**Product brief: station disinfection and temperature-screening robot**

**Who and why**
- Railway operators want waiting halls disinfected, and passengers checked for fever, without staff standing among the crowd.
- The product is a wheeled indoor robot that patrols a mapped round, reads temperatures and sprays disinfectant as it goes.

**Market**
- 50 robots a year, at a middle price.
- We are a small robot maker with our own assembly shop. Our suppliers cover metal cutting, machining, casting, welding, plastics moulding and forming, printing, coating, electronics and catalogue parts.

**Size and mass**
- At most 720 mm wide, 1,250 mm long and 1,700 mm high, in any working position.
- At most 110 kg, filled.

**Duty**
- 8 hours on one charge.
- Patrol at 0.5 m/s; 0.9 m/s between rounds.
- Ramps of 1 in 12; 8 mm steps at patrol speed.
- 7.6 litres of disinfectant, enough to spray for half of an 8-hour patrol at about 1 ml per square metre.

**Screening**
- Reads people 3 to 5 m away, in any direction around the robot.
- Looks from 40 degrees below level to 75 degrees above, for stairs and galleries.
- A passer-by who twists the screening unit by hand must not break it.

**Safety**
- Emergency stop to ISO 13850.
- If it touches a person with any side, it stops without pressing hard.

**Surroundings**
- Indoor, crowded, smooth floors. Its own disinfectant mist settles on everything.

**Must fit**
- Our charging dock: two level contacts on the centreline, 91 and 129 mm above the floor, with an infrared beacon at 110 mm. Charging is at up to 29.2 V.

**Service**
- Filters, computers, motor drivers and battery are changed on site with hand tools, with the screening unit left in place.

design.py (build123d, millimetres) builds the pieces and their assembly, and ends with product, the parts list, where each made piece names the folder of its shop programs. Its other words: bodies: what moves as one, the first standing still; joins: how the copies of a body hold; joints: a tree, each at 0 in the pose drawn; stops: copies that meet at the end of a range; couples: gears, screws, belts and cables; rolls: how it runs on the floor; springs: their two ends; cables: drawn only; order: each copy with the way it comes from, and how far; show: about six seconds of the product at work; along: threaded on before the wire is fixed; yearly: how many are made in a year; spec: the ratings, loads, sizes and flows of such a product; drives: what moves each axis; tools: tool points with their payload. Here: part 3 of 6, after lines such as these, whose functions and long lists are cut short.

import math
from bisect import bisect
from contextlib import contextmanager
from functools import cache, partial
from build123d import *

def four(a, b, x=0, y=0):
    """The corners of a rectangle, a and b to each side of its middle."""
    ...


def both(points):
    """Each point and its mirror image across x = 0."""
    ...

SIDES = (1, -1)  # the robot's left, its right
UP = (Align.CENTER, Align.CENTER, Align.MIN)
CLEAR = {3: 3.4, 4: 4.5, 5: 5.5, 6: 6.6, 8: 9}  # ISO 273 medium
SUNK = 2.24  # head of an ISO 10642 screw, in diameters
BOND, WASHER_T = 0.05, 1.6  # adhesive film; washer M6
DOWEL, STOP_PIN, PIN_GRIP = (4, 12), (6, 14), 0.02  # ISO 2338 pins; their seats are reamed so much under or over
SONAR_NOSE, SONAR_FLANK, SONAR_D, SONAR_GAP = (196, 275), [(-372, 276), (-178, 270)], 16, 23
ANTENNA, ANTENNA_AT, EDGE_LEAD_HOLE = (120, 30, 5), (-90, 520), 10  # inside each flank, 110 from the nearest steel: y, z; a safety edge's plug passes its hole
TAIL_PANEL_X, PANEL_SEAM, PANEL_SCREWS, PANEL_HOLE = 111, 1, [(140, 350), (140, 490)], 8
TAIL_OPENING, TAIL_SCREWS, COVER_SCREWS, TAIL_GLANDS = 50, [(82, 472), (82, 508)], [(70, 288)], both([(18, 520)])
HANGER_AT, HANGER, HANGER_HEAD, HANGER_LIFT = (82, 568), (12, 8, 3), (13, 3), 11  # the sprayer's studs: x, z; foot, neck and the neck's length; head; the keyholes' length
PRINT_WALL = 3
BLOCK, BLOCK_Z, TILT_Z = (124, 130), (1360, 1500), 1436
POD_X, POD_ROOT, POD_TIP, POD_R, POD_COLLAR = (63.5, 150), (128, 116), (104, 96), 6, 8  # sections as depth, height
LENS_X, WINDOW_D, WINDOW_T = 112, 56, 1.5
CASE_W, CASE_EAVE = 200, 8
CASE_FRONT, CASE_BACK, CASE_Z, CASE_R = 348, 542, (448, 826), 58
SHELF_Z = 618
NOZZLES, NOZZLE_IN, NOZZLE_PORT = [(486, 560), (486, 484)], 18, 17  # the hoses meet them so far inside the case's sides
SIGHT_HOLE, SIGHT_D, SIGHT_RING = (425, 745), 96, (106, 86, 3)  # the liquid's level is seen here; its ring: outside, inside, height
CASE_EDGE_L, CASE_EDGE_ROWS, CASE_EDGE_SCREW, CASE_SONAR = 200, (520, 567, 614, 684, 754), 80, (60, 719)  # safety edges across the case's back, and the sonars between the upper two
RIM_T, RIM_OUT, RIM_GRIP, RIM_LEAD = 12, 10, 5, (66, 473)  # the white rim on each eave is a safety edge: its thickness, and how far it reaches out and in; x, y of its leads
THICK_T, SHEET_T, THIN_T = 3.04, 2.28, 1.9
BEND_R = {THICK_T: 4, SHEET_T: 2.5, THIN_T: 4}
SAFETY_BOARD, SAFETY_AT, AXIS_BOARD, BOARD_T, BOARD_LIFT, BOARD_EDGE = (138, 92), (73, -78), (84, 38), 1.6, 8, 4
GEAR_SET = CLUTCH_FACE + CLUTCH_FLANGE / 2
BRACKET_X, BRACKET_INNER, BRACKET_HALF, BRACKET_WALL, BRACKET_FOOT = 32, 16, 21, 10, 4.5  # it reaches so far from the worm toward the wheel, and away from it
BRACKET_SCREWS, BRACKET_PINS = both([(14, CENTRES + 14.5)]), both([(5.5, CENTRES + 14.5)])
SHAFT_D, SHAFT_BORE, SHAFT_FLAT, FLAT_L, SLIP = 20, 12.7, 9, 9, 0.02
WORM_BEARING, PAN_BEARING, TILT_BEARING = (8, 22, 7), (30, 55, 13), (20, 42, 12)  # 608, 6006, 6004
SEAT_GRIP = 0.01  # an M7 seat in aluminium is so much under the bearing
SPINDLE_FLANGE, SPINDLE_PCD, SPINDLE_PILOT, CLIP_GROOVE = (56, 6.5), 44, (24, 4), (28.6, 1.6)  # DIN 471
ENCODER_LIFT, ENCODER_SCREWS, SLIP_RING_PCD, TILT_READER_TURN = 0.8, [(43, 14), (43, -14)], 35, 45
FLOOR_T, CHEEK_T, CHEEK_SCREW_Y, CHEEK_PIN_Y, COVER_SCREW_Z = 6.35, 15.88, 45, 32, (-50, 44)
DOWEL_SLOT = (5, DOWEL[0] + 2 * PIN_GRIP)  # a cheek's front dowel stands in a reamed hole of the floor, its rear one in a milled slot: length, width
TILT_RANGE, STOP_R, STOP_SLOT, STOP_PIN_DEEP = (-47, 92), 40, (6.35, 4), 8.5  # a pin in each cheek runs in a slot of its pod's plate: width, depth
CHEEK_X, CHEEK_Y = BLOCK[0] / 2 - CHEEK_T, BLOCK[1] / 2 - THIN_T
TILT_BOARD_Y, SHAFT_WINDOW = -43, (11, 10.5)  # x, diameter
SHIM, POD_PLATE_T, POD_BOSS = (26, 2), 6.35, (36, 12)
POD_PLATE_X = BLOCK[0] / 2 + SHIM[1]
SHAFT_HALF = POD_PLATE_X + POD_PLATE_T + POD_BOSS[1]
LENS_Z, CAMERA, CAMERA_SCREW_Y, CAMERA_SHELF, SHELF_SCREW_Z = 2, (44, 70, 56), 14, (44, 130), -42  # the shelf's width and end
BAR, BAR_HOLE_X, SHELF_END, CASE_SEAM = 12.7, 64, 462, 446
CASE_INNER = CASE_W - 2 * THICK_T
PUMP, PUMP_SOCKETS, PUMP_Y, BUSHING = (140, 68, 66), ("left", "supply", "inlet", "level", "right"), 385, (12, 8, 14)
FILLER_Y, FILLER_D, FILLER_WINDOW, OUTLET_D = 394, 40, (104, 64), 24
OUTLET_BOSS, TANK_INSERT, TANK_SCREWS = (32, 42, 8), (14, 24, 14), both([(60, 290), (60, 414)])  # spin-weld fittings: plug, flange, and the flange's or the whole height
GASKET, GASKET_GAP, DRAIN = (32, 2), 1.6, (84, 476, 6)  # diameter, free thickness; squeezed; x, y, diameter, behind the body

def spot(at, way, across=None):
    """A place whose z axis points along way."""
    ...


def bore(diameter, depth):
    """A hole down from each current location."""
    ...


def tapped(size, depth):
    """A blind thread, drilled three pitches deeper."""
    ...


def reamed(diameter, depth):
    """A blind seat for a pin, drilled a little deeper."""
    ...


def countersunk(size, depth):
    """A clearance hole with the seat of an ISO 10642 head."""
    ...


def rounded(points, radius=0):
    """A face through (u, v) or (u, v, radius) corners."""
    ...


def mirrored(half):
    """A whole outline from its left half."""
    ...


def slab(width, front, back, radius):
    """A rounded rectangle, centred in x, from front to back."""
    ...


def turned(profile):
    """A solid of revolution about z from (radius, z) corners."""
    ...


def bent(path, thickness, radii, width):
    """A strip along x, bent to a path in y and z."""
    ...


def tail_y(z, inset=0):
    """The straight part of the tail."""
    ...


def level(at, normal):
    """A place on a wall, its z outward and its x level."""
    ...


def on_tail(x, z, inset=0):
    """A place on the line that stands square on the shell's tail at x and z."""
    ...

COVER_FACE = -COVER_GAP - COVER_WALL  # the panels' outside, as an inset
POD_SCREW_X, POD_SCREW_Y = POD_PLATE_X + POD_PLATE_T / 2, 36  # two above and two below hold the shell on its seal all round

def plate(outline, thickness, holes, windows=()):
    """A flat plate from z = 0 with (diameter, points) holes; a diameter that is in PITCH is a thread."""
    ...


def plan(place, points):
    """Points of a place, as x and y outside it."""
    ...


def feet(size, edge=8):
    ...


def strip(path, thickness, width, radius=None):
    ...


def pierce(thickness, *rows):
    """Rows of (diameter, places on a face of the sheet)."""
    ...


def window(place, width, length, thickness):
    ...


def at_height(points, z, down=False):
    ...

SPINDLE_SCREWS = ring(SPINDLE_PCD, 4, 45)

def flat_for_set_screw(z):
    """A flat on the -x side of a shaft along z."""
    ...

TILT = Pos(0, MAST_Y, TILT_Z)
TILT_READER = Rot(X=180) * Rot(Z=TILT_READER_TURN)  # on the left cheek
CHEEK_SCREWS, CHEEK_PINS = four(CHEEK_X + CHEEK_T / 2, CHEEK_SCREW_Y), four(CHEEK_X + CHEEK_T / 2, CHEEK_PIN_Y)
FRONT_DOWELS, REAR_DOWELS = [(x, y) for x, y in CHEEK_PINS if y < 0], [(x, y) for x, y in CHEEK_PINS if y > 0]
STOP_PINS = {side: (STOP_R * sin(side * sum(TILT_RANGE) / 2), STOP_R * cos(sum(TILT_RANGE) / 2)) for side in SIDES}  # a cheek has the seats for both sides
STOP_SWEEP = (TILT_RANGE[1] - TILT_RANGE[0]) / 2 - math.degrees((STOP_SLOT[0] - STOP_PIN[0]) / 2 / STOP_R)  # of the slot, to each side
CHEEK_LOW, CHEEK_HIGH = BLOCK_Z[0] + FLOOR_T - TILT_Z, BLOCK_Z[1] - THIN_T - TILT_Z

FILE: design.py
def dowel_slots():
    """Each points at its cheek's front dowel, so the rear dowel only keeps the cheek from turning."""
    with BuildSketch(mode=Mode.PRIVATE) as slots:
        with Locations(*REAR_DOWELS):
            SlotOverall(*DOWEL_SLOT, rotation=90)
    return slots.sketch


def make_head_floor():
    with BuildPart() as floor:
        add(plate(slab(BLOCK[0], -CHEEK_Y, CHEEK_Y, 1), FLOOR_T, [(SPINDLE_PILOT[0], [(0, 0)]), (DOWEL[0] + PIN_GRIP, FRONT_DOWELS), (3, plan(Pos(0, TILT_BOARD_Y), feet(AXIS_BOARD, BOARD_EDGE)))]))
        extrude(dowel_slots(), FLOOR_T, mode=Mode.SUBTRACT)
        with Locations(*at_height(SPINDLE_SCREWS, FLOOR_T), *at_height(CHEEK_SCREWS, 0, True)):
            countersunk(4, FLOOR_T)
    return floor.part


def cheek_outline(stock=0):
    return rounded(mirrored([(CHEEK_Y, CHEEK_LOW - stock, 0), (CHEEK_Y, CHEEK_HIGH, BEND_R[THIN_T] + 0.5)]))


def make_cheek():
    with BuildPart() as cheek:
        add(plate(cheek_outline(), CHEEK_T, [(36, [(0, 0)])]))
        with Locations((0, 0, CHEEK_T)):
            bore(TILT_BEARING[1] - SEAT_GRIP, TILT_BEARING[2])
        with Locations(*at_height([(-y, x) for x, y in BRACKET_SCREWS], 0, True)):
            tapped(4, 9)
        with Locations(*at_height([(-y, x) for x, y in BRACKET_PINS], 0, True)):
            reamed(DOWEL[0] - PIN_GRIP, DOWEL[1] - BRACKET_FOOT)
        with Locations(*at_height(STOP_PINS.values(), CHEEK_T)):
            reamed(STOP_PIN[0] - PIN_GRIP, STOP_PIN_DEEP)
        with Locations(*[spot((side * CHEEK_PIN_Y, CHEEK_LOW, CHEEK_T / 2), (0, -1, 0)) for side in SIDES]):
            reamed(DOWEL[0] - PIN_GRIP, DOWEL[1] / 2)
        with Locations(*[TILT_READER * Pos(*point) for point in ENCODER_SCREWS]):
            tapped(3, 7)
        with Locations(*[spot((side * CHEEK_SCREW_Y, CHEEK_LOW, CHEEK_T / 2), (0, -1, 0)) for side in SIDES]):
            tapped(4, 12)
        with Locations(*[spot((side * CHEEK_Y, y, CHEEK_T / 2), (side, 0, 0)) for side in SIDES for y in COVER_SCREW_Z]):
            tapped(3, 8)
    return cheek.part


HEAD_STRIP = strip([(j * (BLOCK[1] - THIN_T) / 2, z - TILT_Z) for j, z in ((-1, BLOCK_Z[0]), (-1, BLOCK_Z[1] - THIN_T / 2), (1, BLOCK_Z[1] - THIN_T / 2), (1, BLOCK_Z[0]))], THIN_T, BLOCK[0])
HEAD_COVER_SCREWS = [level((side * (CHEEK_X + CHEEK_T / 2), BLOCK[1] / 2, z), (0, 1, 0)) for side in SIDES for z in COVER_SCREW_Z]


def make_head_cover():
    with BuildPart() as cover:
        add(bent(*HEAD_STRIP))
        pierce(THIN_T, (CLEAR[3], HEAD_COVER_SCREWS))
    return cover.part


POD_SET = SHAFT_HALF - POD_BOSS[1] / 2
SHAFT_FLATS = (-POD_SET, GEAR_SET - CHEEK_X, POD_SET)


def make_tilt_shaft():
    with BuildPart() as shaft:
        Cylinder((SHAFT_D - SLIP) / 2, 2 * SHAFT_HALF)
        chamfer(shaft.edges().filter_by(GeomType.CIRCLE), 0.6)
        Cylinder(SHAFT_BORE / 2, 2 * SHAFT_HALF, mode=Mode.SUBTRACT)
        for z in SHAFT_FLATS:
            flat_for_set_screw(z)
        with Locations(spot((-SHAFT_D / 2, 0, SHAFT_WINDOW[0]), (-1, 0, 0))):  # the cameras' cables enter here
            bore(SHAFT_WINDOW[1], SHAFT_D / 2)
    return shaft.part


POD_PLACES = [TILT * spot((side * POD_PLATE_X, 0, 0), (side, 0, 0), (0, side, 0)) for side in SIDES]  # y up, z outward
POD_PLATE = [size - 2 * PRINT_WALL - 0.4 for size in POD_ROOT]
CAMERA_FOOT = LENS_Z - CAMERA[2] / 2


def pod_plate_outline():
    return slab(POD_PLATE[0], -POD_PLATE[1] / 2, POD_PLATE[1] / 2, POD_R - PRINT_WALL)


def stop_slot():
    with BuildSketch(mode=Mode.PRIVATE) as slot:
        SlotArc(CenterArc((0, 0), STOP_R, 90 - STOP_SWEEP, 2 * STOP_SWEEP), STOP_SLOT[0])
    return slot.sketch


def make_pod_plate():
    with BuildPart() as pod:
        extrude(pod_plate_outline(), POD_PLATE_T)
        Cylinder(POD_BOSS[0] / 2, POD_PLATE_T + POD_BOSS[1], align=UP)
        Cylinder(SHAFT_D / 2, 50, mode=Mode.SUBTRACT)
        extrude(stop_slot(), STOP_SLOT[1], dir=(0, 0, 1), mode=Mode.SUBTRACT)
        pierce(POD_PLATE_T, (4, at_height(both([(CAMERA_SCREW_Y, SHELF_SCREW_Z)]), POD_PLATE_T)))
        with Locations(spot((0, POD_BOSS[0] / 2, POD_SET - POD_PLATE_X), (0, 1, 0))):
            bore(5, POD_BOSS[0] / 2)
        with Locations(*[spot((x, y, POD_PLATE_T / 2), (0, y, 0)) for x, y in four(POD_SCREW_Y, POD_PLATE[1] / 2)]):
            tapped(3, 7)
    return pod.part


SHELF_STRIP = strip([(SHEET_T / 2, SHELF_SCREW_Z - 8), (SHEET_T / 2, CAMERA_FOOT - SHEET_T / 2), (CAMERA_SHELF[1] - POD_PLATE_X - POD_PLATE_T, CAMERA_FOOT - SHEET_T / 2)], SHEET_T, CAMERA_SHELF[0])
SHELF_PLACES = [TILT * Pos(X=side * (POD_PLATE_X + POD_PLATE_T)) * Rot(Z=-90 * side) for side in SIDES]  # y points outward
SHELF_SCREWS = [level((side * CAMERA_SCREW_Y, SHEET_T, SHELF_SCREW_Z), (0, 1, 0)) for side in SIDES]
CAMERA_SCREWS = at_height(both([(CAMERA_SCREW_Y, LENS_X - POD_PLATE_X - POD_PLATE_T)]), CAMERA_FOOT - SHEET_T, True)


def make_camera_shelf():
    with BuildPart() as shelf:
        add(bent(*SHELF_STRIP))
        pierce(SHEET_T, (CLEAR[4], SHELF_SCREWS), (CLEAR[3], CAMERA_SCREWS))
    return shelf.part


# ======== Sprayer ========

CASE_LOW, CASE_HIGH, CASE_REAR = CASE_Z[0] + SHEET_T, CASE_Z[1] - SHEET_T, CASE_BACK - SHEET_T  # the case's inside
SPRAYER_STRIP = strip([(SHELF_END, SHELF_Z - SHEET_T / 2), *[(tail_y(z, COVER_FACE - SHEET_T / 2), z) for z in (SHELF_Z - SHEET_T / 2, CASE_Z[0] + SHEET_T / 2)],
                       (CASE_SEAM - 0.25, CASE_Z[0] + SHEET_T / 2)], SHEET_T, CASE_INNER)
CASE_STRIP = strip([(y - SHEET_T / 2 * (y == CASE_BACK), z) for y, z in ((CASE_FRONT, CASE_HIGH + SHEET_T / 2), (CASE_BACK, CASE_HIGH + SHEET_T / 2), (CASE_BACK, CASE_LOW - SHEET_T / 2),
                    (CASE_SEAM + 0.25, CASE_LOW - SHEET_T / 2))], SHEET_T, CASE_W + 2 * CASE_EAVE, CASE_R - SHEET_T)
BAR_PLACES = [Pos(0, SHELF_END - 10, SHELF_Z - SHEET_T - BAR / 2), Pos(0, CASE_SEAM - 14, CASE_LOW + BAR / 2) * Rot(X=180),  # on the frame, then on the cover; z points to the sheet
              Pos(0, 456, CASE_HIGH - BAR / 2), Pos(0, CASE_REAR - BAR / 2, 640) * Rot(X=-90)]
BAR_SCREWS = [place * Pos(side * BAR_HOLE_X, 0, BAR / 2 + SHEET_T) for place in BAR_PLACES for side in SIDES]
BAR_ENDS = [(place.position.Y, place.position.Z) for place in BAR_PLACES]
PUMP_SCREWS = plan(Pos(0, PUMP_Y), feet(PUMP))
SPRAYER_FACE = COVER_FACE - SHEET_T  # as an inset
CASE_EDGE_PLACES = [level((0, CASE_BACK, z), (0, 1, 0)) * Rot(Z=90) for z in CASE_EDGE_ROWS]
CASE_EDGE_SCREWS = [place * Pos(0, side * CASE_EDGE_SCREW) for place in CASE_EDGE_PLACES for side in SIDES]
CASE_EDGE_LEADS = [place * Pos(0, -CASE_EDGE_SCREW / 2) for place in CASE_EDGE_PLACES]
CASE_SONAR_PLACES = [level((x, CASE_BACK, z), (0, 1, 0)) for x, z in both([CASE_SONAR])]


def make_sprayer_frame():
    with BuildPart() as frame:
        add(bent(*SPRAYER_STRIP))
        pierce(SHEET_T, (PANEL_HOLE, [on_tail(x, z, SPRAYER_FACE) for x, z in both(TAIL_SCREWS)] + at_height(TANK_SCREWS, SHELF_Z)),
               (OUTLET_BOSS[1] + 2, [Pos(0, FILLER_Y, SHELF_Z)]), (CLEAR[4], BAR_SCREWS[:4] + at_height(PUMP_SCREWS, CASE_LOW)))
        window(on_tail(0, TAIL_GLANDS[0][1], SPRAYER_FACE) * Pos(0, -HANGER_LIFT / 2), 72, 32 + HANGER_LIFT, SHEET_T)  # clears the glands while the case is hung on
        with BuildSketch(*[Plane(on_tail(x, z, SPRAYER_FACE)) for x, z in both([HANGER_AT])]):  # keyholes
            with Locations((0, -HANGER_LIFT / 2 - 0.2)):
                SlotCenterToCenter(HANGER_LIFT, HANGER[1] + 0.4, rotation=90)
            with Locations((0, -HANGER_LIFT)):
                Circle(HANGER_HEAD[0] / 2 + 1)
        extrude(amount=-SHEET_T, mode=Mode.SUBTRACT)
    return frame.part


def make_sprayer_cover():
    with BuildPart() as cover:
        add(bent(*CASE_STRIP))
        pierce(SHEET_T, (CLEAR[4], BAR_SCREWS[4:] + CASE_EDGE_SCREWS), (EDGE_LEAD_HOLE, CASE_EDGE_LEADS), (BUSHING[0], at_height(both([RIM_LEAD]), CASE_LOW)),
               (DRAIN[2], at_height(both([DRAIN[:2]]), CASE_LOW)), (SONAR_D + 0.3, [place * Pos(side * SONAR_GAP / 2, 0) for place in CASE_SONAR_PLACES for side in SIDES]))
        window(Pos(0, FILLER_Y, CASE_Z[1]), *FILLER_WINDOW, SHEET_T)  # room for fingers beside the cap
    return cover.part


def make_case_rim(side):
    """A safety edge that clips on the eave and faces sideways, round both corners; its slot is undersize."""
    corners, sheet, radii, width = CASE_STRIP
    half, slot = RIM_T / 2, sheet / 2 - 0.15
    with BuildLine(Plane.YZ.offset(side * width / 2), mode=Mode.PRIVATE) as eave:
        FilletPolyline(*corners, radius=radii[0] + sheet / 2)
    section = rounded([(-RIM_GRIP, -half, 1), (RIM_OUT, -half, half - 0.5), (RIM_OUT, half, half - 0.5), (-RIM_GRIP, half, 1), (-RIM_GRIP, slot), (0, slot), (0, -slot), (-RIM_GRIP, -slot)])
    with BuildPart(mode=Mode.PRIVATE) as rim:
        sweep(Plane((side * width / 2, *corners[0]), (side, 0, 0), (0, 1, 0)) * section, eave.wire())
    return rim.part


def make_sprayer_side():
    radius = CASE_R - SHEET_T + 0.5
    outline = rounded([(CASE_FRONT, CASE_HIGH, 2), (CASE_REAR, CASE_HIGH, radius), (CASE_REAR, CASE_LOW, radius), *[(tail_y(z, COVER_FACE - 1), z, 3) for z in (CASE_LOW, SHELF_Z)], (CASE_FRONT, SHELF_Z, 6)])
    return plate(outline, THICK_T, [(CLEAR[4], BAR_ENDS), (10.3, NOZZLES), (SIGHT_D, [SIGHT_HOLE])])


def make_sight_ring():
    outer, inner, tall = SIGHT_RING[0] / 2, SIGHT_RING[1] / 2, SIGHT_RING[2]
    spigot = SIGHT_D / 2 - 0.3
    return turned([(inner, -THICK_T), (spigot, -THICK_T), (spigot, BOND), (outer, BOND), (outer, tall, 2), (inner + 2, tall), (inner, tall - 2)])


def make_tie_bar():
    with BuildPart() as bar:
        Box(CASE_INNER, BAR, BAR)
        with Locations(*[spot((side * CASE_INNER / 2, 0, 0), (side, 0, 0)) for side in SIDES]):
            tapped(4, 10)
        pierce(BAR, (4, at_height(both([(BAR_HOLE_X, 0)]), BAR / 2)))
    return bar.part


# ======== Bare boards ========

def bare_board(size):
    return plate(slab(size[0], -size[1] / 2, size[1] / 2, 2), BOARD_T, [(3.2, feet(size, BOARD_EDGE))])


def make_safety_board():
    return bare_board(SAFETY_BOARD)


def make_axis_board():
    return bare_board(AXIS_BOARD)


# ======== Bought units from the catalogue ========

SWIVEL_CASTOR_PLATE_D = 75  # wheel diameter
SWIVEL_CASTOR_PLATE_W = 25  # tread width
SWIVEL_CASTOR_PLATE_H = 100  # total height, floor to plate top
SWIVEL_CASTOR_PLATE_PL = 77  # plate length
SWIVEL_CASTOR_PLATE_PW = 67  # plate width
SWIVEL_CASTOR_PLATE_PT = 2.5  # plate thickness
SWIVEL_CASTOR_PLATE_HX = 61.5  # bolt holes apart, along the plate's length
SWIVEL_CASTOR_PLATE_HY = 51.5  # bolt holes apart, along its width
SWIVEL_CASTOR_PLATE_HOLE = 8.2  # bolt hole
SWIVEL_CASTOR_PLATE_OFF = 30  # axle behind the swivel axis
SWIVEL_CASTOR_PLATE_HUB = 32  # hub length, between the fork's legs
SWIVEL_CASTOR_PLATE_AXLE = 8  # axle bolt
SWIVEL_CASTOR_PLATE_T = 2.5  # fork sheet thickness
SWIVEL_CASTOR_PLATE_RACE = 50  # diameter of the swivel bearing
SWIVEL_CASTOR_PLATE_RH = 9  # height of the swivel bearing


def make_swivel_castor_plate_plate():
    with BuildPart() as plate:
        with Locations((0, 0, -SWIVEL_CASTOR_PLATE_PT / 2)):
            Box(SWIVEL_CASTOR_PLATE_PL, SWIVEL_CASTOR_PLATE_PW, SWIVEL_CASTOR_PLATE_PT)
        fillet(plate.edges().filter_by(Axis.Z), 2.5 * SWIVEL_CASTOR_PLATE_PT)
        with GridLocations(SWIVEL_CASTOR_PLATE_HX, SWIVEL_CASTOR_PLATE_HY, 2, 2):
            Hole(SWIVEL_CASTOR_PLATE_HOLE / 2)
        with Locations((0, 0, -SWIVEL_CASTOR_PLATE_PT)):  # upper ball race
            Cone(0.36 * SWIVEL_CASTOR_PLATE_RACE, 0.46 * SWIVEL_CASTOR_PLATE_RACE, 0.45 * SWIVEL_CASTOR_PLATE_RH, rotation=(180, 0, 0), align=(Align.CENTER, Align.CENTER, Align.MIN))
        floor = SWIVEL_CASTOR_PLATE_PT + SWIVEL_CASTOR_PLATE_RH + SWIVEL_CASTOR_PLATE_T
        with Locations((0, 0, -floor / 2 - 0.2)):  # king pin, riveted under the fork
            Cylinder(SWIVEL_CASTOR_PLATE_AXLE / 2 + 1, floor + 0.4 - SWIVEL_CASTOR_PLATE_PT)
        with Locations((0, 0, -floor - 0.2)):
            Cone(0.8 * SWIVEL_CASTOR_PLATE_AXLE + 1, 0.6 * SWIVEL_CASTOR_PLATE_AXLE, 0.3 * SWIVEL_CASTOR_PLATE_AXLE, rotation=(180, 0, 0), align=(Align.CENTER, Align.CENTER, Align.MIN))
        Cylinder(0.8 * SWIVEL_CASTOR_PLATE_AXLE, SWIVEL_CASTOR_PLATE_PT, mode=Mode.SUBTRACT)  # the pin's head lies sunk in the plate
    return plate.part


def make_swivel_castor_plate_fork():
    top, axle = -SWIVEL_CASTOR_PLATE_PT - SWIVEL_CASTOR_PLATE_RH, SWIVEL_CASTOR_PLATE_D / 2 - SWIVEL_CASTOR_PLATE_H
    with BuildPart() as fork:
        with BuildSketch(Plane.YZ):  # bent sheet: a crown and two legs
            with Locations((0, top - SWIVEL_CASTOR_PLATE_H)):
                RectangleRounded(SWIVEL_CASTOR_PLATE_HUB + 2 * SWIVEL_CASTOR_PLATE_T, 2 * SWIVEL_CASTOR_PLATE_H, 2.5 * SWIVEL_CASTOR_PLATE_T)
                RectangleRounded(SWIVEL_CASTOR_PLATE_HUB, 2 * SWIVEL_CASTOR_PLATE_H - 2 * SWIVEL_CASTOR_PLATE_T, 1.5 * SWIVEL_CASTOR_PLATE_T, mode=Mode.SUBTRACT)
        extrude(amount=2 * SWIVEL_CASTOR_PLATE_D, both=True)
        with BuildSketch(Plane.XZ):  # outline from the side
            with Locations((-SWIVEL_CASTOR_PLATE_OFF, axle)):
                Circle(1.3 * SWIVEL_CASTOR_PLATE_AXLE)
            with Locations((0, top - SWIVEL_CASTOR_PLATE_RH / 2)):
                Rectangle(SWIVEL_CASTOR_PLATE_RACE, SWIVEL_CASTOR_PLATE_RH)
            make_hull()
        extrude(amount=SWIVEL_CASTOR_PLATE_D, both=True, mode=Mode.INTERSECT)
        with Locations((0, 0, top)):  # lower ball race
            Cone(SWIVEL_CASTOR_PLATE_RACE / 2, 0.46 * SWIVEL_CASTOR_PLATE_RACE, 0.5 * SWIVEL_CASTOR_PLATE_RH, align=(Align.CENTER, Align.CENTER, Align.MIN))
        with Locations((0, 0, top)):
            Cylinder(SWIVEL_CASTOR_PLATE_AXLE / 2 + 1.1, 3 * SWIVEL_CASTOR_PLATE_RH, mode=Mode.SUBTRACT)
        with Locations(Location((-SWIVEL_CASTOR_PLATE_OFF, 0, axle), (90, 0, 0))):
            Cylinder(SWIVEL_CASTOR_PLATE_AXLE / 2, SWIVEL_CASTOR_PLATE_HUB + 2 * SWIVEL_CASTOR_PLATE_T + 1.6 * SWIVEL_CASTOR_PLATE_AXLE)
        for side in (-1, 1):  # bolt head and nut
            with BuildSketch(Plane((-SWIVEL_CASTOR_PLATE_OFF, side * (SWIVEL_CASTOR_PLATE_HUB / 2 + SWIVEL_CASTOR_PLATE_T), axle), (1, 0, 0), (0, side, 0))):
                RegularPolygon(0.8 * SWIVEL_CASTOR_PLATE_AXLE, 6, major_radius=False)
            extrude(amount=0.65 * SWIVEL_CASTOR_PLATE_AXLE)
    return fork.part


def make_swivel_castor_plate_wheel():
    with BuildPart() as wheel:
        with Locations(Location((-SWIVEL_CASTOR_PLATE_OFF, 0, SWIVEL_CASTOR_PLATE_D / 2 - SWIVEL_CASTOR_PLATE_H), (90, 0, 0))):
            Cylinder(SWIVEL_CASTOR_PLATE_D / 2, SWIVEL_CASTOR_PLATE_W)
        fillet(wheel.edges().filter_by(GeomType.CIRCLE), 0.16 * SWIVEL_CASTOR_PLATE_W)
        for side in (-1, 1):
            with Locations(Location((-SWIVEL_CASTOR_PLATE_OFF, side * SWIVEL_CASTOR_PLATE_W / 2, SWIVEL_CASTOR_PLATE_D / 2 - SWIVEL_CASTOR_PLATE_H), (90, 0, 0))):
                Cylinder(0.38 * SWIVEL_CASTOR_PLATE_D, 0.06 * SWIVEL_CASTOR_PLATE_W, mode=Mode.SUBTRACT)  # the rim lies in from the tread
                Cylinder(0.33 * SWIVEL_CASTOR_PLATE_D, 0.6 * SWIVEL_CASTOR_PLATE_W, mode=Mode.SUBTRACT)
        with Locations(Location((-SWIVEL_CASTOR_PLATE_OFF, 0, SWIVEL_CASTOR_PLATE_D / 2 - SWIVEL_CASTOR_PLATE_H), (90, 0, 0))):
            Cylinder(0.9 * SWIVEL_CASTOR_PLATE_AXLE + 2, SWIVEL_CASTOR_PLATE_HUB - 0.4)
            Cylinder(SWIVEL_CASTOR_PLATE_AXLE / 2 + 0.1, 2 * SWIVEL_CASTOR_PLATE_HUB, mode=Mode.SUBTRACT)
    return wheel.part


STEPPER_NEMA_S = 42.3  # side of the square flange
STEPPER_NEMA_L = 34  # body length behind the flange's face
STEPPER_NEMA_P = 31  # pitch of the four screw holes
STEPPER_NEMA_HOLE = 3  # screw hole: thread's diameter (NEMA 8 to 17, tapped) or through hole (23, 34)
STEPPER_NEMA_DEEP = 4.5  # depth of the screw hole
STEPPER_NEMA_PILOT = 22  # centring boss's diameter
STEPPER_NEMA_PH = 2  # centring boss's height
STEPPER_NEMA_D = 5  # shaft diameter
STEPPER_NEMA_SL = 24  # shaft's length from the flange's face
STEPPER_NEMA_FLAT = 4.5  # from the flat, or the keyway's floor, to the shaft's far side; equal to D if round
STEPPER_NEMA_CUT = 5  # width of the flat or keyway
STEPPER_NEMA_CL = 15  # length of the flat or keyway from the shaft's end
STEPPER_NEMA_FRONT = 8  # front end cap's thickness
STEPPER_NEMA_REAR = 9  # rear end cap's thickness
STEPPER_NEMA_CH = 4.5  # chamfer of the four corners
STEPPER_NEMA_HEAD = 0  # room cut in the corners for screw heads, radius; 0 if the holes are tapped
STEPPER_NEMA_WIRE = 1.2  # lead's outer diameter


def stepper_nema_helper(top, tall):
    """A length of the body behind the flange, with room for the screw heads."""
    with BuildPart() as block:
        with Locations((0, 0, top - tall / 2)):
            Box(STEPPER_NEMA_S, STEPPER_NEMA_S, tall)
        chamfer(block.edges().filter_by(Axis.Z), STEPPER_NEMA_CH)
        if STEPPER_NEMA_HEAD:
            for a in (45, 135, 225, 315):
                with Locations(Location((0, 0, 0), (0, 0, a)) * Location((STEPPER_NEMA_P * 0.7071, 0, top - tall / 2))):
                    Cylinder(STEPPER_NEMA_HEAD, tall, mode=Mode.SUBTRACT)
                    Box(STEPPER_NEMA_S, 2 * STEPPER_NEMA_HEAD, tall, align=(Align.MIN, Align.CENTER, Align.CENTER), mode=Mode.SUBTRACT)
    return block.part

def make_stepper_nema_caps():
    with BuildPart() as caps:
        with Locations((0, 0, -STEPPER_NEMA_FRONT / 2)):
            Box(STEPPER_NEMA_S, STEPPER_NEMA_S, STEPPER_NEMA_FRONT)
        chamfer(caps.edges().filter_by(Axis.Z), STEPPER_NEMA_CH)
        with Locations((0, 0, STEPPER_NEMA_PH / 2)):
            Cylinder(STEPPER_NEMA_PILOT / 2, STEPPER_NEMA_PH)
        with Locations((0, 0, STEPPER_NEMA_PH)):
            Hole(STEPPER_NEMA_D / 2 + 0.1, STEPPER_NEMA_PH + STEPPER_NEMA_FRONT - 1)
            CounterBoreHole(STEPPER_NEMA_D / 2 + 0.1, STEPPER_NEMA_D * 0.9, 0.6, STEPPER_NEMA_PH + 1)  # shallow recess in front of the bearing
        with Locations(*[(x, y, 0) for x in (-STEPPER_NEMA_P / 2, STEPPER_NEMA_P / 2) for y in (-STEPPER_NEMA_P / 2, STEPPER_NEMA_P / 2)]):
            Hole(STEPPER_NEMA_HOLE / 2, STEPPER_NEMA_DEEP)
        add(stepper_nema_helper(STEPPER_NEMA_REAR - STEPPER_NEMA_L, STEPPER_NEMA_REAR))
        with Locations((0, -STEPPER_NEMA_S / 2, STEPPER_NEMA_REAR * 0.6 - STEPPER_NEMA_L)):
            Box(4 * STEPPER_NEMA_WIRE + 1.5, 4, STEPPER_NEMA_WIRE + 1.5, mode=Mode.SUBTRACT)  # where the leads come out
        if not STEPPER_NEMA_HEAD:
            with Locations(*[(x, y, -STEPPER_NEMA_L + 0.6) for x in (-STEPPER_NEMA_P / 2, STEPPER_NEMA_P / 2) for y in (-STEPPER_NEMA_P / 2, STEPPER_NEMA_P / 2)]):
                Cylinder((STEPPER_NEMA_S - STEPPER_NEMA_P) / 4, 1.2, mode=Mode.SUBTRACT)  # the case screws' heads lie in these
    return caps.part


def make_stepper_nema_stator():
    return stepper_nema_helper(-STEPPER_NEMA_FRONT, STEPPER_NEMA_L - STEPPER_NEMA_FRONT - STEPPER_NEMA_REAR)


def make_stepper_nema_shaft():
    low = 1.2 - STEPPER_NEMA_FRONT
    with BuildPart() as shaft:
        with Locations((0, 0, (STEPPER_NEMA_SL + low) / 2)):
            Cylinder(STEPPER_NEMA_D / 2, STEPPER_NEMA_SL - low)
        chamfer(shaft.edges().group_by(Axis.Z)[-1], 0.06 * STEPPER_NEMA_D)
        if STEPPER_NEMA_FLAT < STEPPER_NEMA_D:
            with Locations((0, STEPPER_NEMA_FLAT - STEPPER_NEMA_D / 2, STEPPER_NEMA_SL - STEPPER_NEMA_CL / 2)):
                Box(STEPPER_NEMA_CUT, STEPPER_NEMA_D, STEPPER_NEMA_CL, align=(Align.CENTER, Align.MIN, Align.CENTER), mode=Mode.SUBTRACT)
    return shaft.part


def make_stepper_nema_leads():
    with BuildPart() as leads:
        with Locations(*[Location((k * STEPPER_NEMA_WIRE * 1.05, -STEPPER_NEMA_S / 2 - 5, STEPPER_NEMA_REAR * 0.6 - STEPPER_NEMA_L), (90, 0, 0)) for k in (-1.5, -0.5, 0.5, 1.5)]):
            Cylinder(STEPPER_NEMA_WIRE / 2, 14)
    return leads.part


EMERGENCY_STOP_D = 22  # threaded body in the hole
EMERGENCY_STOP_COLLAR = 29.5  # collar diameter
EMERGENCY_STOP_COLLAR_H = 11  # collar height
EMERGENCY_STOP_HEAD = 40  # mushroom head diameter
EMERGENCY_STOP_HEAD_H = 19  # head height
EMERGENCY_STOP_RISE = 39  # head's top above the panel, without a key
EMERGENCY_STOP_TRAVEL = 5  # travel to the latch
EMERGENCY_STOP_KEY_D = 0  # lock barrel in the head, 0 for twist release
EMERGENCY_STOP_PANEL = 2  # panel thickness that it is drawn for
EMERGENCY_STOP_MAX_PANEL = 5  # thickest panel
EMERGENCY_STOP_NUT = 29  # fixing ring diameter
EMERGENCY_STOP_NUT_H = 6  # fixing ring height
EMERGENCY_STOP_DEEP = 47  # depth behind the panel's front, without solder tabs
EMERGENCY_STOP_BLOCK_W = 10  # width of one contact block
EMERGENCY_STOP_BLOCK_L = 38  # length of the contact blocks
EMERGENCY_STOP_BLOCKS = 2  # contact blocks side by side
EMERGENCY_STOP_SCREW = 5.5  # head of a terminal screw, turned from behind (0: solder tabs)
EMERGENCY_STOP_TERM_W = 0  # solder tab's width (0: screw terminals)
EMERGENCY_STOP_TERM_T = 0  # solder tab's thickness
EMERGENCY_STOP_TERM_L = 0  # solder tab's length


def make_emergency_stop_body():
    with BuildPart() as body:
        Cylinder(EMERGENCY_STOP_COLLAR / 2, EMERGENCY_STOP_COLLAR_H, align=(Align.CENTER, Align.CENTER, Align.MIN))
        fillet(body.edges().group_by(Axis.Z)[-1], 1.2)
        Cylinder(EMERGENCY_STOP_D / 2, EMERGENCY_STOP_MAX_PANEL + EMERGENCY_STOP_NUT_H + 2, rotation=(180, 0, 0), align=(Align.CENTER, Align.CENTER, Align.MIN))
        with Locations((0, 0, EMERGENCY_STOP_COLLAR_H)):
            Cylinder(0.41 * EMERGENCY_STOP_D + 0.15, 2 * EMERGENCY_STOP_TRAVEL + 2, mode=Mode.SUBTRACT)  # the head's stem slides here
    return body.part


def make_emergency_stop_head():
    with BuildPart() as head:
        with Locations((0, 0, EMERGENCY_STOP_RISE - EMERGENCY_STOP_HEAD_H / 2)):
            Cylinder(EMERGENCY_STOP_HEAD / 2, EMERGENCY_STOP_HEAD_H)
        fillet(head.edges().group_by(Axis.Z)[-1], 0.5 * EMERGENCY_STOP_HEAD_H)
        fillet(head.edges().group_by(Axis.Z)[0], 1.5)
        with Locations((0, 0, EMERGENCY_STOP_COLLAR_H - 0.8)):
            Cylinder(0.41 * EMERGENCY_STOP_D, EMERGENCY_STOP_RISE - EMERGENCY_STOP_COLLAR_H - 2, align=(Align.CENTER, Align.CENTER, Align.MIN))
        if EMERGENCY_STOP_KEY_D:
            with Locations((0, 0, EMERGENCY_STOP_RISE - 1)):
                Cylinder(EMERGENCY_STOP_KEY_D / 2, 5, align=(Align.CENTER, Align.CENTER, Align.MIN))
            with Locations((0, 0, EMERGENCY_STOP_RISE + 4)):
                Box(2, 0.55 * EMERGENCY_STOP_KEY_D, 6, mode=Mode.SUBTRACT)  # keyway
        else:
            with BuildSketch(Plane.XY.offset(EMERGENCY_STOP_RISE)):  # arrows that show the way to turn
                for a in (0, 120, 240):
                    SlotArc(CenterArc((0, 0), 0.19 * EMERGENCY_STOP_HEAD, a, 60), 0.035 * EMERGENCY_STOP_HEAD)
                    with Locations(Location((0.19 * EMERGENCY_STOP_HEAD * math.cos(math.radians(a)), 0.19 * EMERGENCY_STOP_HEAD * math.sin(math.radians(a)), 0), (0, 0, a + 30))):
                        RegularPolygon(0.07 * EMERGENCY_STOP_HEAD, 3)
            extrude(amount=-0.7, mode=Mode.SUBTRACT)
    return head.part


def make_emergency_stop_nut():
    with BuildPart() as nut:
        with Locations((0, 0, -EMERGENCY_STOP_PANEL - EMERGENCY_STOP_NUT_H / 2)):
            Cylinder(EMERGENCY_STOP_NUT / 2, EMERGENCY_STOP_NUT_H)
            with PolarLocations(EMERGENCY_STOP_NUT / 2, 12):
                Cylinder(0.05 * EMERGENCY_STOP_NUT, EMERGENCY_STOP_NUT_H, mode=Mode.SUBTRACT)
            Cylinder(EMERGENCY_STOP_D / 2, EMERGENCY_STOP_NUT_H, mode=Mode.SUBTRACT)
    return nut.part


def make_emergency_stop_contacts():
    top = -EMERGENCY_STOP_MAX_PANEL - EMERGENCY_STOP_NUT_H - 2
    with BuildPart() as contacts:
        with Locations((0, 0, top - 3)):
            Box(EMERGENCY_STOP_COLLAR, EMERGENCY_STOP_COLLAR, 6)  # coupling on the body's end
        fillet(contacts.edges().filter_by(Axis.Z), 2)
        with Locations((0, 0, (top - 6 - EMERGENCY_STOP_DEEP) / 2)):
            with GridLocations(EMERGENCY_STOP_BLOCK_W, 0, EMERGENCY_STOP_BLOCKS, 1):
                Box(EMERGENCY_STOP_BLOCK_W - 0.3, EMERGENCY_STOP_BLOCK_L, EMERGENCY_STOP_DEEP + top - 6)
        if EMERGENCY_STOP_SCREW:
            with GridLocations(EMERGENCY_STOP_BLOCK_W, EMERGENCY_STOP_BLOCK_L, EMERGENCY_STOP_BLOCKS, 2):
                with Locations((0, 0, 8 - EMERGENCY_STOP_DEEP)):
                    Box(4.5, 12, 4.5, mode=Mode.SUBTRACT)  # the wire goes in at the block's end
            with GridLocations(EMERGENCY_STOP_BLOCK_W, EMERGENCY_STOP_BLOCK_L - 10, EMERGENCY_STOP_BLOCKS, 2):
                with Locations((0, 0, -EMERGENCY_STOP_DEEP)):
                    Cylinder(EMERGENCY_STOP_SCREW / 2 + 0.5, 6, mode=Mode.SUBTRACT)
                with Locations((0, 0, 2.2 - EMERGENCY_STOP_DEEP)):
                    Cylinder(EMERGENCY_STOP_SCREW / 2, 2.4)  # terminal screw, sunk
                with Locations((0, 0, 1 - EMERGENCY_STOP_DEEP)):
                    Box(EMERGENCY_STOP_SCREW, 1, 1.6, mode=Mode.SUBTRACT)
        else:
            with Locations((0, 0, -EMERGENCY_STOP_DEEP - EMERGENCY_STOP_TERM_L / 2)):
                with GridLocations(EMERGENCY_STOP_BLOCK_W, EMERGENCY_STOP_BLOCK_L - 1.6 * EMERGENCY_STOP_TERM_W, EMERGENCY_STOP_BLOCKS, 2):
                    Box(EMERGENCY_STOP_TERM_W, EMERGENCY_STOP_TERM_T, EMERGENCY_STOP_TERM_L)
    return contacts.part


FAN_S = 80  # side of the square frame
FAN_T = 25  # depth of the frame
FAN_P = 71.5  # pitch of the four screw holes
FAN_HOLE = 4.3  # screw hole
FAN_FL = 4  # thickness of each of the two flanges
FAN_BORE = 76.4  # air duct's inner diameter
FAN_HUB = 35  # rotor hub's diameter
FAN_BLADES = 7  # blades
FAN_ARMS = 4  # struts that hold the motor
FAN_ARM = 3  # depth of the struts
FAN_WIRE = 1.4  # lead's outer diameter


def make_fan_frame():
    with BuildPart() as frame:
        with BuildSketch(Plane.XY, Plane.XY.offset(FAN_T - FAN_FL)):
            RectangleRounded(FAN_S, FAN_S, (FAN_S - FAN_P) * 0.42)
        extrude(amount=FAN_FL)
        with Locations((0, 0, FAN_T / 2)):
            Cylinder(FAN_S / 2 - 0.2, FAN_T)
            Cylinder(FAN_BORE / 2, FAN_T, mode=Mode.SUBTRACT)
        with Locations((0, 0, FAN_ARM / 2)):
            Cylinder(FAN_HUB / 2, FAN_ARM)  # motor's base, with the circuit board inside
        reach = (FAN_BORE + 1 - FAN_HUB) / 2 + 1
        for k in range(FAN_ARMS):
            with Locations(Location((0, 0, 0), (0, 0, 360 / FAN_ARMS * k - 90)) * Location((FAN_HUB / 2 - 1 + reach / 2, 0, FAN_ARM / 2))):
                Box(reach, 2 * FAN_WIRE + 1.4, FAN_ARM)
        with Locations(*[(x, y, FAN_T / 2) for x in (-FAN_P / 2, FAN_P / 2) for y in (-FAN_P / 2, FAN_P / 2)]):
            Cylinder(FAN_HOLE / 2, FAN_T, mode=Mode.SUBTRACT)
        with Locations((0, -FAN_HUB / 2 + 1 - FAN_S / 2, FAN_WIRE / 2)):
            Box(2 * FAN_WIRE + 0.1, FAN_S, FAN_WIRE + 0.1, mode=Mode.SUBTRACT)  # the leads' channel, out through the flange
    return frame.part


def make_fan_rotor():
    low, high = FAN_ARM + 0.4, FAN_T - 0.5
    tall, tip = high - low - 0.8, FAN_BORE / 2 - 0.012 * FAN_S - 0.1
    with BuildPart() as blade:
        for r, lean in ((FAN_HUB / 2 - 0.6, 48), (tip + 2, 28)):
            c, s = math.cos(math.radians(lean)), math.sin(math.radians(lean))
            half = tall / s / 2 * 0.94
            with BuildSketch(Plane((r, 0, (low + high) / 2), (0, c, s), (1, 0, 0))):
                with BuildLine():
                    ThreePointArc((-half, 0), (0, half * 0.14 + 0.5 + FAN_S / 150), (half, 0))
                    ThreePointArc((half, 0), (0, half * 0.14), (-half, 0))
                make_face()
        loft()
        with Locations((0, 0, (low + high) / 2)):
            Cylinder(tip, high - low, mode=Mode.INTERSECT)
    with BuildPart() as rotor:
        with Locations((0, 0, (low + high) / 2)):
            Cylinder(FAN_HUB / 2, high - low)
        fillet(rotor.edges().group_by(Axis.Z)[-1], FAN_HUB * 0.04)
        for k in range(FAN_BLADES):
            add(blade.part.rotate(Axis.Z, 360 / FAN_BLADES * k))
    return rotor.part


def make_fan_leads():
    start, end = -FAN_HUB / 2 + 0.9, -FAN_S / 2 - 12
    with BuildPart() as leads:
        with Locations(*[Location((x, (start + end) / 2, FAN_WIRE / 2), (90, 0, 0)) for x in (-FAN_WIRE / 2, FAN_WIRE / 2)]):
            Cylinder(FAN_WIRE / 2 - 0.02, start - end)
    return leads.part


MAGNETIC_ENCODER_D = 50.93  # ring diameter over its magnetic rim
MAGNETIC_ENCODER_BORE = 20  # bore, H7
MAGNETIC_ENCODER_WIDE = 10  # width of the magnetic rim
MAGNETIC_ENCODER_HUB = 33  # hub diameter
MAGNETIC_ENCODER_TALL = 18  # ring height with its hub
MAGNETIC_ENCODER_SET = 4  # set screws, two at 90 degrees
MAGNETIC_ENCODER_VERNIER = 79  # poles on a second track, by which the reader knows its place in the turn; 0 if incremental
MAGNETIC_ENCODER_GAP = 0.2  # air gap as drawn
MAGNETIC_ENCODER_RL = 35  # reader length, along the rim
MAGNETIC_ENCODER_RH = 25  # reader depth, away from the ring
MAGNETIC_ENCODER_RT = 10  # reader thickness, along the shaft
MAGNETIC_ENCODER_RS = 28  # between the reader's two M3 screws
MAGNETIC_ENCODER_RX = 17  # from the reader's sensing face to its screws
MAGNETIC_ENCODER_CABLE = 4.5  # cable diameter


def make_magnetic_encoder_reader():
    face = MAGNETIC_ENCODER_D / 2 + MAGNETIC_ENCODER_GAP
    with BuildPart() as reader:
        with Locations((face, 0, 0)):
            Box(MAGNETIC_ENCODER_RH, MAGNETIC_ENCODER_RL, MAGNETIC_ENCODER_RT, align=(Align.MIN, Align.CENTER, Align.MIN))
        fillet(reader.edges().filter_by(Axis.Z), 1.5)
        chamfer(reader.faces().sort_by(Axis.Z)[-1].edges(), 0.5)
        for wide, deep in ((3.4, MAGNETIC_ENCODER_RT), (5.8, 3.2)):  # slots for M3 socket heads, to set the air gap
            with BuildSketch(Plane.XY.offset(MAGNETIC_ENCODER_RT)):
                with Locations((face + MAGNETIC_ENCODER_RX, -MAGNETIC_ENCODER_RS / 2), (face + MAGNETIC_ENCODER_RX, MAGNETIC_ENCODER_RS / 2)):
                    SlotCenterToCenter(2, wide)
            extrude(amount=-deep, mode=Mode.SUBTRACT)
        with Locations(Location((face + MAGNETIC_ENCODER_RH, 0, MAGNETIC_ENCODER_RT / 2), (0, 90, 0))):
            Cylinder(MAGNETIC_ENCODER_CABLE / 2 + 1.2, 4, align=(Align.CENTER, Align.CENTER, Align.MIN))  # the cable's sleeve
        with Locations((face + 4, 0, MAGNETIC_ENCODER_RT)):
            Cylinder(1, 0.6, mode=Mode.SUBTRACT)  # marks the sensing point
    return reader.part


def make_magnetic_encoder_ring():
    up = (Align.CENTER, Align.CENTER, Align.MIN)
    with BuildPart() as ring:
        Cylinder(MAGNETIC_ENCODER_D / 2, MAGNETIC_ENCODER_WIDE, align=up)
        for z in (0, MAGNETIC_ENCODER_WIDE - 0.4):  # the edges of the magnetic rim, 1.5 mm thick
            with BuildSketch(Plane.XY.offset(z)):
                Circle(MAGNETIC_ENCODER_D / 2 - 1.5)
                Circle(MAGNETIC_ENCODER_D / 2 - 1.8, mode=Mode.SUBTRACT)
            extrude(amount=0.4, mode=Mode.SUBTRACT)
        if MAGNETIC_ENCODER_VERNIER:
            with BuildSketch(Plane.XY.offset(MAGNETIC_ENCODER_WIDE / 2 - 0.15)):  # parts the two tracks
                Circle(MAGNETIC_ENCODER_D / 2 + 1)
                Circle(MAGNETIC_ENCODER_D / 2 - 0.2, mode=Mode.SUBTRACT)
            extrude(amount=0.3, mode=Mode.SUBTRACT)
        Cylinder(MAGNETIC_ENCODER_HUB / 2, MAGNETIC_ENCODER_TALL, align=up)
        chamfer(ring.edges().group_by(Axis.Z)[-1], 0.5)
        Cylinder(MAGNETIC_ENCODER_BORE / 2, MAGNETIC_ENCODER_TALL, align=up, mode=Mode.SUBTRACT)
        for turn in (0, 90):
            with Locations(Location((0, 0, MAGNETIC_ENCODER_WIDE + 4), (-turn, 90 - turn, 0))):
                Cylinder(MAGNETIC_ENCODER_SET / 2, MAGNETIC_ENCODER_HUB, align=up, mode=Mode.SUBTRACT)
    return ring.part


SHAFT_SEAL_D = 35  # shaft diameter
SHAFT_SEAL_OD = 52  # outer diameter, of the housing's bore
SHAFT_SEAL_W = 7  # width
SHAFT_SEAL_DUST = 0  # dust lips: 0 for type A, 1 for type AS


def make_shaft_seal_seal():
    r, h, w = SHAFT_SEAL_D / 2, (SHAFT_SEAL_OD - SHAFT_SEAL_D) / 2, SHAFT_SEAL_W  # h is the room between shaft and housing
    ring = [(0.93, 0), (1, 0.1), (1, 0.9), (0.93, 1), (0.76, 1), (0.72, 0.95), (0.72, 0.28)]
    # the lip touches the shaft at 0.72 of the width: steep (45 deg) on the oil side, shallow (25 deg) on the air side
    lip = [(0.3, 0.28), (0.25, 0.42), (0.3, 0.56), (0.3, 0.76), (0.36, 0.8), (0.36, 0.88), (0.3, 0.95), (0.23, 0.95), (0, 0.72), (0.205, 0.28), (0.22, 0)]
    with BuildPart() as seal:
        with BuildSketch(Plane.XZ):
            with BuildLine():
                Polyline(*[(r + a * h, b * w) for a, b in ring], *[(r + a * w, b * w) for a, b in lip], close=True)
            make_face()
            with Locations((r + 0.34 * w, 0.66 * w)):
                Circle(0.07 * w)  # the garter spring, in its groove, a little to the air side of the edge
            if SHAFT_SEAL_DUST:
                with BuildLine():
                    Polyline(*[(r + a * w, b * w) for a, b in [(0.25, 0.02), (0.25, 0.2), (0, 0.1), (0, 0.04)]], close=True)
                make_face()
        revolve(axis=Axis.Z)
    return seal.part


EXTERNAL_CIRCLIP_T = 1.5  # ring thickness
EXTERNAL_CIRCLIP_LUG = 5  # height of the lugs, across the ring
EXTERNAL_CIRCLIP_B = 3.5  # ring's width opposite the gap
EXTERNAL_CIRCLIP_HOLE = 2  # plier holes
EXTERNAL_CIRCLIP_WIDE = 4  # width of a lug, along the ring
EXTERNAL_CIRCLIP_GROOVE = 28.6  # groove diameter
EXTERNAL_CIRCLIP_GAP = 4.2  # gap between the lugs, fitted


def make_external_circlip_ring():
    inner = EXTERNAL_CIRCLIP_GROOVE / 2  # it sits on the groove's floor
    across = EXTERNAL_CIRCLIP_GAP / 2 + EXTERNAL_CIRCLIP_WIDE / 2  # from the middle to a plier hole
    with BuildPart() as ring:
        with BuildSketch() as flat:
            with Locations((0, 0.2 * EXTERNAL_CIRCLIP_B)):
                Circle(inner + 0.8 * EXTERNAL_CIRCLIP_B)  # off centre: the ring thins towards its lugs
            with Locations((-across, -0.6 * inner), (across, -0.6 * inner)):
                Rectangle(EXTERNAL_CIRCLIP_WIDE, inner + EXTERNAL_CIRCLIP_LUG, align=(Align.CENTER, Align.MAX))
            Circle(inner + EXTERNAL_CIRCLIP_LUG, mode=Mode.INTERSECT)
            Circle(inner, mode=Mode.SUBTRACT)
            Rectangle(EXTERNAL_CIRCLIP_GAP, inner + 2 * EXTERNAL_CIRCLIP_LUG, align=(Align.CENTER, Align.MAX), mode=Mode.SUBTRACT)
            fillet(flat.vertices(), 0.15 * EXTERNAL_CIRCLIP_B)
            down = math.sqrt((inner + EXTERNAL_CIRCLIP_LUG - EXTERNAL_CIRCLIP_HOLE) ** 2 - across**2)
            with Locations((-across, -down), (across, -down)):
                Circle(EXTERNAL_CIRCLIP_HOLE / 2, mode=Mode.SUBTRACT)  # for the pliers
        extrude(amount=EXTERNAL_CIRCLIP_T)
    return ring.part


INTERNAL_CIRCLIP_T = 1  # ring thickness
INTERNAL_CIRCLIP_LUG = 4.2  # height of the lugs, across the ring
INTERNAL_CIRCLIP_B = 2.5  # ring's width opposite the gap
INTERNAL_CIRCLIP_HOLE = 2  # plier holes
INTERNAL_CIRCLIP_GROOVE = 23  # groove diameter
INTERNAL_CIRCLIP_GAP = 5.1  # gap between the lugs, fitted


def make_internal_circlip_ring():
    outer = INTERNAL_CIRCLIP_GROOVE / 2  # it presses on the groove's floor
    reach, across = outer - INTERNAL_CIRCLIP_LUG + INTERNAL_CIRCLIP_HOLE, INTERNAL_CIRCLIP_GAP / 2 + INTERNAL_CIRCLIP_HOLE  # a plier hole from the middle of the ring, and of the gap
    turn = math.asin(across / reach)
    with BuildPart() as ring:
        with BuildSketch() as flat:
            Circle(outer + INTERNAL_CIRCLIP_B)
            with Locations((0, -0.2 * INTERNAL_CIRCLIP_B)):
                Circle(outer - 0.8 * INTERNAL_CIRCLIP_B, mode=Mode.SUBTRACT)  # off centre: the ring thins towards its lugs
            with Locations(Location((0, 0, 0), (0, 0, math.degrees(turn)))):
                with Locations((-INTERNAL_CIRCLIP_GAP / 4, -outer)):
                    Rectangle(2 * INTERNAL_CIRCLIP_HOLE + INTERNAL_CIRCLIP_GAP / 2, 2 * INTERNAL_CIRCLIP_LUG)
            mirror(about=Plane.YZ)
            Circle(outer, mode=Mode.INTERSECT)
            Rectangle(INTERNAL_CIRCLIP_GAP, 2 * outer, align=(Align.CENTER, Align.MAX), mode=Mode.SUBTRACT)
            fillet(flat.vertices(), 0.2 * INTERNAL_CIRCLIP_B)
            with Locations(*[(side * across, -reach * math.cos(turn)) for side in (-1, 1)]):
                Circle(INTERNAL_CIRCLIP_HOLE / 2, mode=Mode.SUBTRACT)  # for the pliers
        extrude(amount=INTERNAL_CIRCLIP_T)
    return ring.part


RUBBER_BUFFER_D = 20  # diameter
RUBBER_BUFFER_H = 20  # height over the plates, without studs
RUBBER_BUFFER_THREAD = 6  # thread, major diameter
RUBBER_BUFFER_PLATE = 2  # thickness of the plates
RUBBER_BUFFER_LOW_STUD = [18]  # stud below the lower plate, none in kind C
RUBBER_BUFFER_LOW_NUT = []  # depth of the tapped hole in the lower plate, none in kinds A and B
RUBBER_BUFFER_TOP_STUD = []  # stud above the upper plate, none in kinds B and C
RUBBER_BUFFER_TOP_NUT = [6]  # depth of the tapped hole in the upper plate, none in kind A


def rubber_buffer_helper(studs, nuts):
    low = (Align.CENTER, Align.CENTER, Align.MIN)
    with BuildPart() as plate:
        Cylinder(RUBBER_BUFFER_D / 2 - 0.3, RUBBER_BUFFER_PLATE, align=low)
        for length in studs:
            with Locations((0, 0, -length)):
                Cylinder(RUBBER_BUFFER_THREAD / 2, length + 0.1, align=low)
            chamfer(plate.faces().sort_by(Axis.Z)[0].edges(), 0.12 * RUBBER_BUFFER_THREAD)
        for depth in nuts:  # a closed bush, riveted in the plate and buried in the rubber
            Cylinder(0.78 * RUBBER_BUFFER_THREAD, depth + 1, align=low)
            Cylinder(RUBBER_BUFFER_THREAD / 2, depth, align=low, mode=Mode.SUBTRACT)
    return plate.part


def make_rubber_buffer_lower_plate():
    return rubber_buffer_helper(RUBBER_BUFFER_LOW_STUD, RUBBER_BUFFER_LOW_NUT)


def make_rubber_buffer_rubber_body():
    with BuildPart() as rubber:
        with Locations((0, 0, RUBBER_BUFFER_H / 2)):
            Cylinder(RUBBER_BUFFER_D / 2, RUBBER_BUFFER_H - 2 * RUBBER_BUFFER_PLATE)
        for depth in RUBBER_BUFFER_LOW_NUT:
            Cylinder(0.78 * RUBBER_BUFFER_THREAD + 0.02, 2 * depth + 2.04, mode=Mode.SUBTRACT)
        for depth in RUBBER_BUFFER_TOP_NUT:
            with Locations((0, 0, RUBBER_BUFFER_H)):
                Cylinder(0.78 * RUBBER_BUFFER_THREAD + 0.02, 2 * depth + 2.04, mode=Mode.SUBTRACT)
    return rubber.part


def make_rubber_buffer_upper_plate():
    with BuildPart() as plate:
        with Locations(Location((0, 0, RUBBER_BUFFER_H), (180, 0, 0))):
            add(rubber_buffer_helper(RUBBER_BUFFER_TOP_STUD, RUBBER_BUFFER_TOP_NUT))
    return plate.part


SPEAKER_FRAME_W = 52  # frame's width, both ways
SPEAKER_FRAME_DEEP = 32  # depth behind the flange
SPEAKER_FRAME_CUT = 48  # cut-out
SPEAKER_FRAME_PITCH = 42  # between the screw holes, both ways
SPEAKER_FRAME_HOLE = 3.4  # screw hole
SPEAKER_FRAME_TRAY = 18  # basket depth
SPEAKER_FRAME_MAG = 40  # magnet diameter
SPEAKER_FRAME_MAG_T = 8  # magnet thickness
SPEAKER_FRAME_MAG_ID = 20  # magnet's hole
SPEAKER_FRAME_PLATE = 3  # thickness of each steel plate at the magnet


def make_speaker_frame_frame():
    a, b = SPEAKER_FRAME_CUT / 2 - 1.5, min(SPEAKER_FRAME_MAG / 2 + 3, SPEAKER_FRAME_CUT / 2 - 2)
    with BuildPart() as frame:
        with BuildSketch(Plane.XZ):  # 0.8 mm sheet, pressed to a bowl
            with BuildLine():
                Polyline((0, -SPEAKER_FRAME_TRAY), (b, -SPEAKER_FRAME_TRAY), (a + 0.9, 0), (a + 0.9, 0.8), (a, 0.8), (b - 0.9, -SPEAKER_FRAME_TRAY + 0.8), (0, -SPEAKER_FRAME_TRAY + 0.8), close=True)
            make_face()
        revolve(axis=Axis.Z)
        with PolarLocations((a + b) / 2, 4):
            with Locations((0, 0, -SPEAKER_FRAME_TRAY * 0.48)):
                Box(12, SPEAKER_FRAME_CUT * 0.42, SPEAKER_FRAME_TRAY * 0.5, mode=Mode.SUBTRACT)  # windows behind the cone
        with BuildSketch():
            with BuildSketch(mode=Mode.PRIVATE) as rounds:
                Circle(SPEAKER_FRAME_W / 2)
                with GridLocations(SPEAKER_FRAME_PITCH, SPEAKER_FRAME_PITCH, 2, 2):
                    Circle(SPEAKER_FRAME_HOLE)
            make_hull(rounds.sketch.edges())
            Circle(a, mode=Mode.SUBTRACT)
            with GridLocations(SPEAKER_FRAME_PITCH, SPEAKER_FRAME_PITCH, 2, 2):
                Circle(SPEAKER_FRAME_HOLE / 2, mode=Mode.SUBTRACT)
        extrude(amount=0.8)
        with Locations((0, 0, -SPEAKER_FRAME_TRAY), (0, 0, -SPEAKER_FRAME_TRAY - SPEAKER_FRAME_PLATE - SPEAKER_FRAME_MAG_T)):
            Cylinder(SPEAKER_FRAME_MAG / 2 - 1, SPEAKER_FRAME_PLATE, align=(Align.CENTER, Align.CENTER, Align.MAX))
        with Locations((0, 0, -SPEAKER_FRAME_TRAY)):
            Cylinder(SPEAKER_FRAME_MAG_ID / 2 - 2, SPEAKER_FRAME_DEEP - SPEAKER_FRAME_TRAY, align=(Align.CENTER, Align.CENTER, Align.MAX))  # the pole
    return frame.part


def make_speaker_frame_magnet():
    with BuildPart() as magnet:
        with Locations((0, 0, -SPEAKER_FRAME_TRAY - SPEAKER_FRAME_PLATE)):
            Cylinder(SPEAKER_FRAME_MAG / 2, SPEAKER_FRAME_MAG_T, align=(Align.CENTER, Align.CENTER, Align.MAX))
            Cylinder(SPEAKER_FRAME_MAG_ID / 2, SPEAKER_FRAME_MAG_T, align=(Align.CENTER, Align.CENTER, Align.MAX), mode=Mode.SUBTRACT)
        chamfer(magnet.edges().filter_by(GeomType.CIRCLE), 0.5)
    return magnet.part


def make_speaker_frame_cone():
    a, c, low, roll = SPEAKER_FRAME_CUT / 2 - 1.5, SPEAKER_FRAME_MAG_ID / 2 - 1.4, -SPEAKER_FRAME_TRAY + 2.5, 0.08 * SPEAKER_FRAME_W
    with BuildPart() as cone:
        with BuildSketch(Plane.XZ):  # edge, half-round roll, cone and dust cap: one curve drawn twice, 0.4 mm apart
            with BuildLine():
                for z in (0.8, 1.2):
                    Line((a + 1.5, z), (a - 0.5, z))
                    ThreePointArc((a - 0.5, z), (a - 0.5 - roll / 2, z + 0.35 * roll), (a - 0.5 - roll, z))
                    Line((a - 0.5 - roll, z), (c, low + z))
                    ThreePointArc((c, low + z), (c / 2, low + z + 0.26 * c), (0, low + z + 0.35 * c))
                Line((a + 1.5, 0.8), (a + 1.5, 1.2))
                Line((0, low + 0.35 * c + 0.8), (0, low + 0.35 * c + 1.2))
            make_face()
        revolve(axis=Axis.Z)
        with BuildSketch(Plane.XY.offset(0.8)):  # the card ring that holds the edge down
            Circle(SPEAKER_FRAME_W / 2 - 0.5)
            Circle(a + 0.5, mode=Mode.SUBTRACT)
            with GridLocations(SPEAKER_FRAME_PITCH, SPEAKER_FRAME_PITCH, 2, 2):
                Circle(SPEAKER_FRAME_HOLE, mode=Mode.SUBTRACT)
        extrude(amount=1.2)
    return cone.part


def make_speaker_frame_terminals():
    inner = SPEAKER_FRAME_MAG / 2 - 0.9
    long = min(SPEAKER_FRAME_CUT / 2 - 0.8, SPEAKER_FRAME_MAG / 2 + 8) - inner  # so that the tags pass the cut-out
    with BuildPart() as terminals:
        with Locations((0, -inner, -SPEAKER_FRAME_TRAY)):
            Box(10, 2.8, 1, align=(Align.CENTER, Align.MAX, Align.MAX))  # fibre board under the bowl's floor
        with Locations((-3, -inner, -SPEAKER_FRAME_TRAY - 1), (3, -inner, -SPEAKER_FRAME_TRAY - 1)):
            Box(2.4, long, 0.5, align=(Align.CENTER, Align.MAX, Align.MAX))
    return terminals.part



def socket_screw(head, size, length):
    """A shank down from z = 0 under a head given as (radius, z) corners, with its hexagon socket."""
    top = max(z for _, z in head)
    with BuildPart(mode=Mode.PRIVATE) as screw:
        add(turned([(0, -length), (0.39 * size, -length), (size / 2, 0.12 * size - length), *head, (0, top)]))
        with BuildSketch(Plane.XY.offset(top)):
            RegularPolygon(0.3 * size, 6)
        extrude(amount=-0.35 * size, mode=Mode.SUBTRACT)
    return screw.part


def make_cap_screw(size, length):
    r = {3: 5.5, 4: 7, 5: 8.5, 6: 10, 6.35: 9.5, 8: 13}[size] / 2
    return socket_screw([(size / 2, 0), (r, 0), (r, 0.9 * size), (r - 0.1 * size, size)], size, length)


def make_button_screw(size, length):
    r, tall = {3: 5.7, 4: 7.6, 5: 9.5, 6: 10.5}[size] / 2, 0.55 * size
    return socket_screw([(size / 2, 0), (r, 0), (r, 0.15 * tall), (0.9 * r, 0.4 * tall), (0.4 * size, tall)], size, length)


def make_sunk_screw(size, length):
    return socket_screw([(size / 2, (size - SUNK * size) / 2), (SUNK * size / 2, 0)], size, length)


def make_set_screw(size, length):
    return socket_screw([(size / 2, 0)], size, length)


def make_tapping_screw(size, length):
    r, tall = 0.95 * size, 0.83 * size
    return turned([(0, -length), (0.3, -length), (size / 2, 0.8 * size - length), (size / 2, 0), (r, 0), (r, 0.55 * tall), (0.65 * r, tall), (0, tall)])
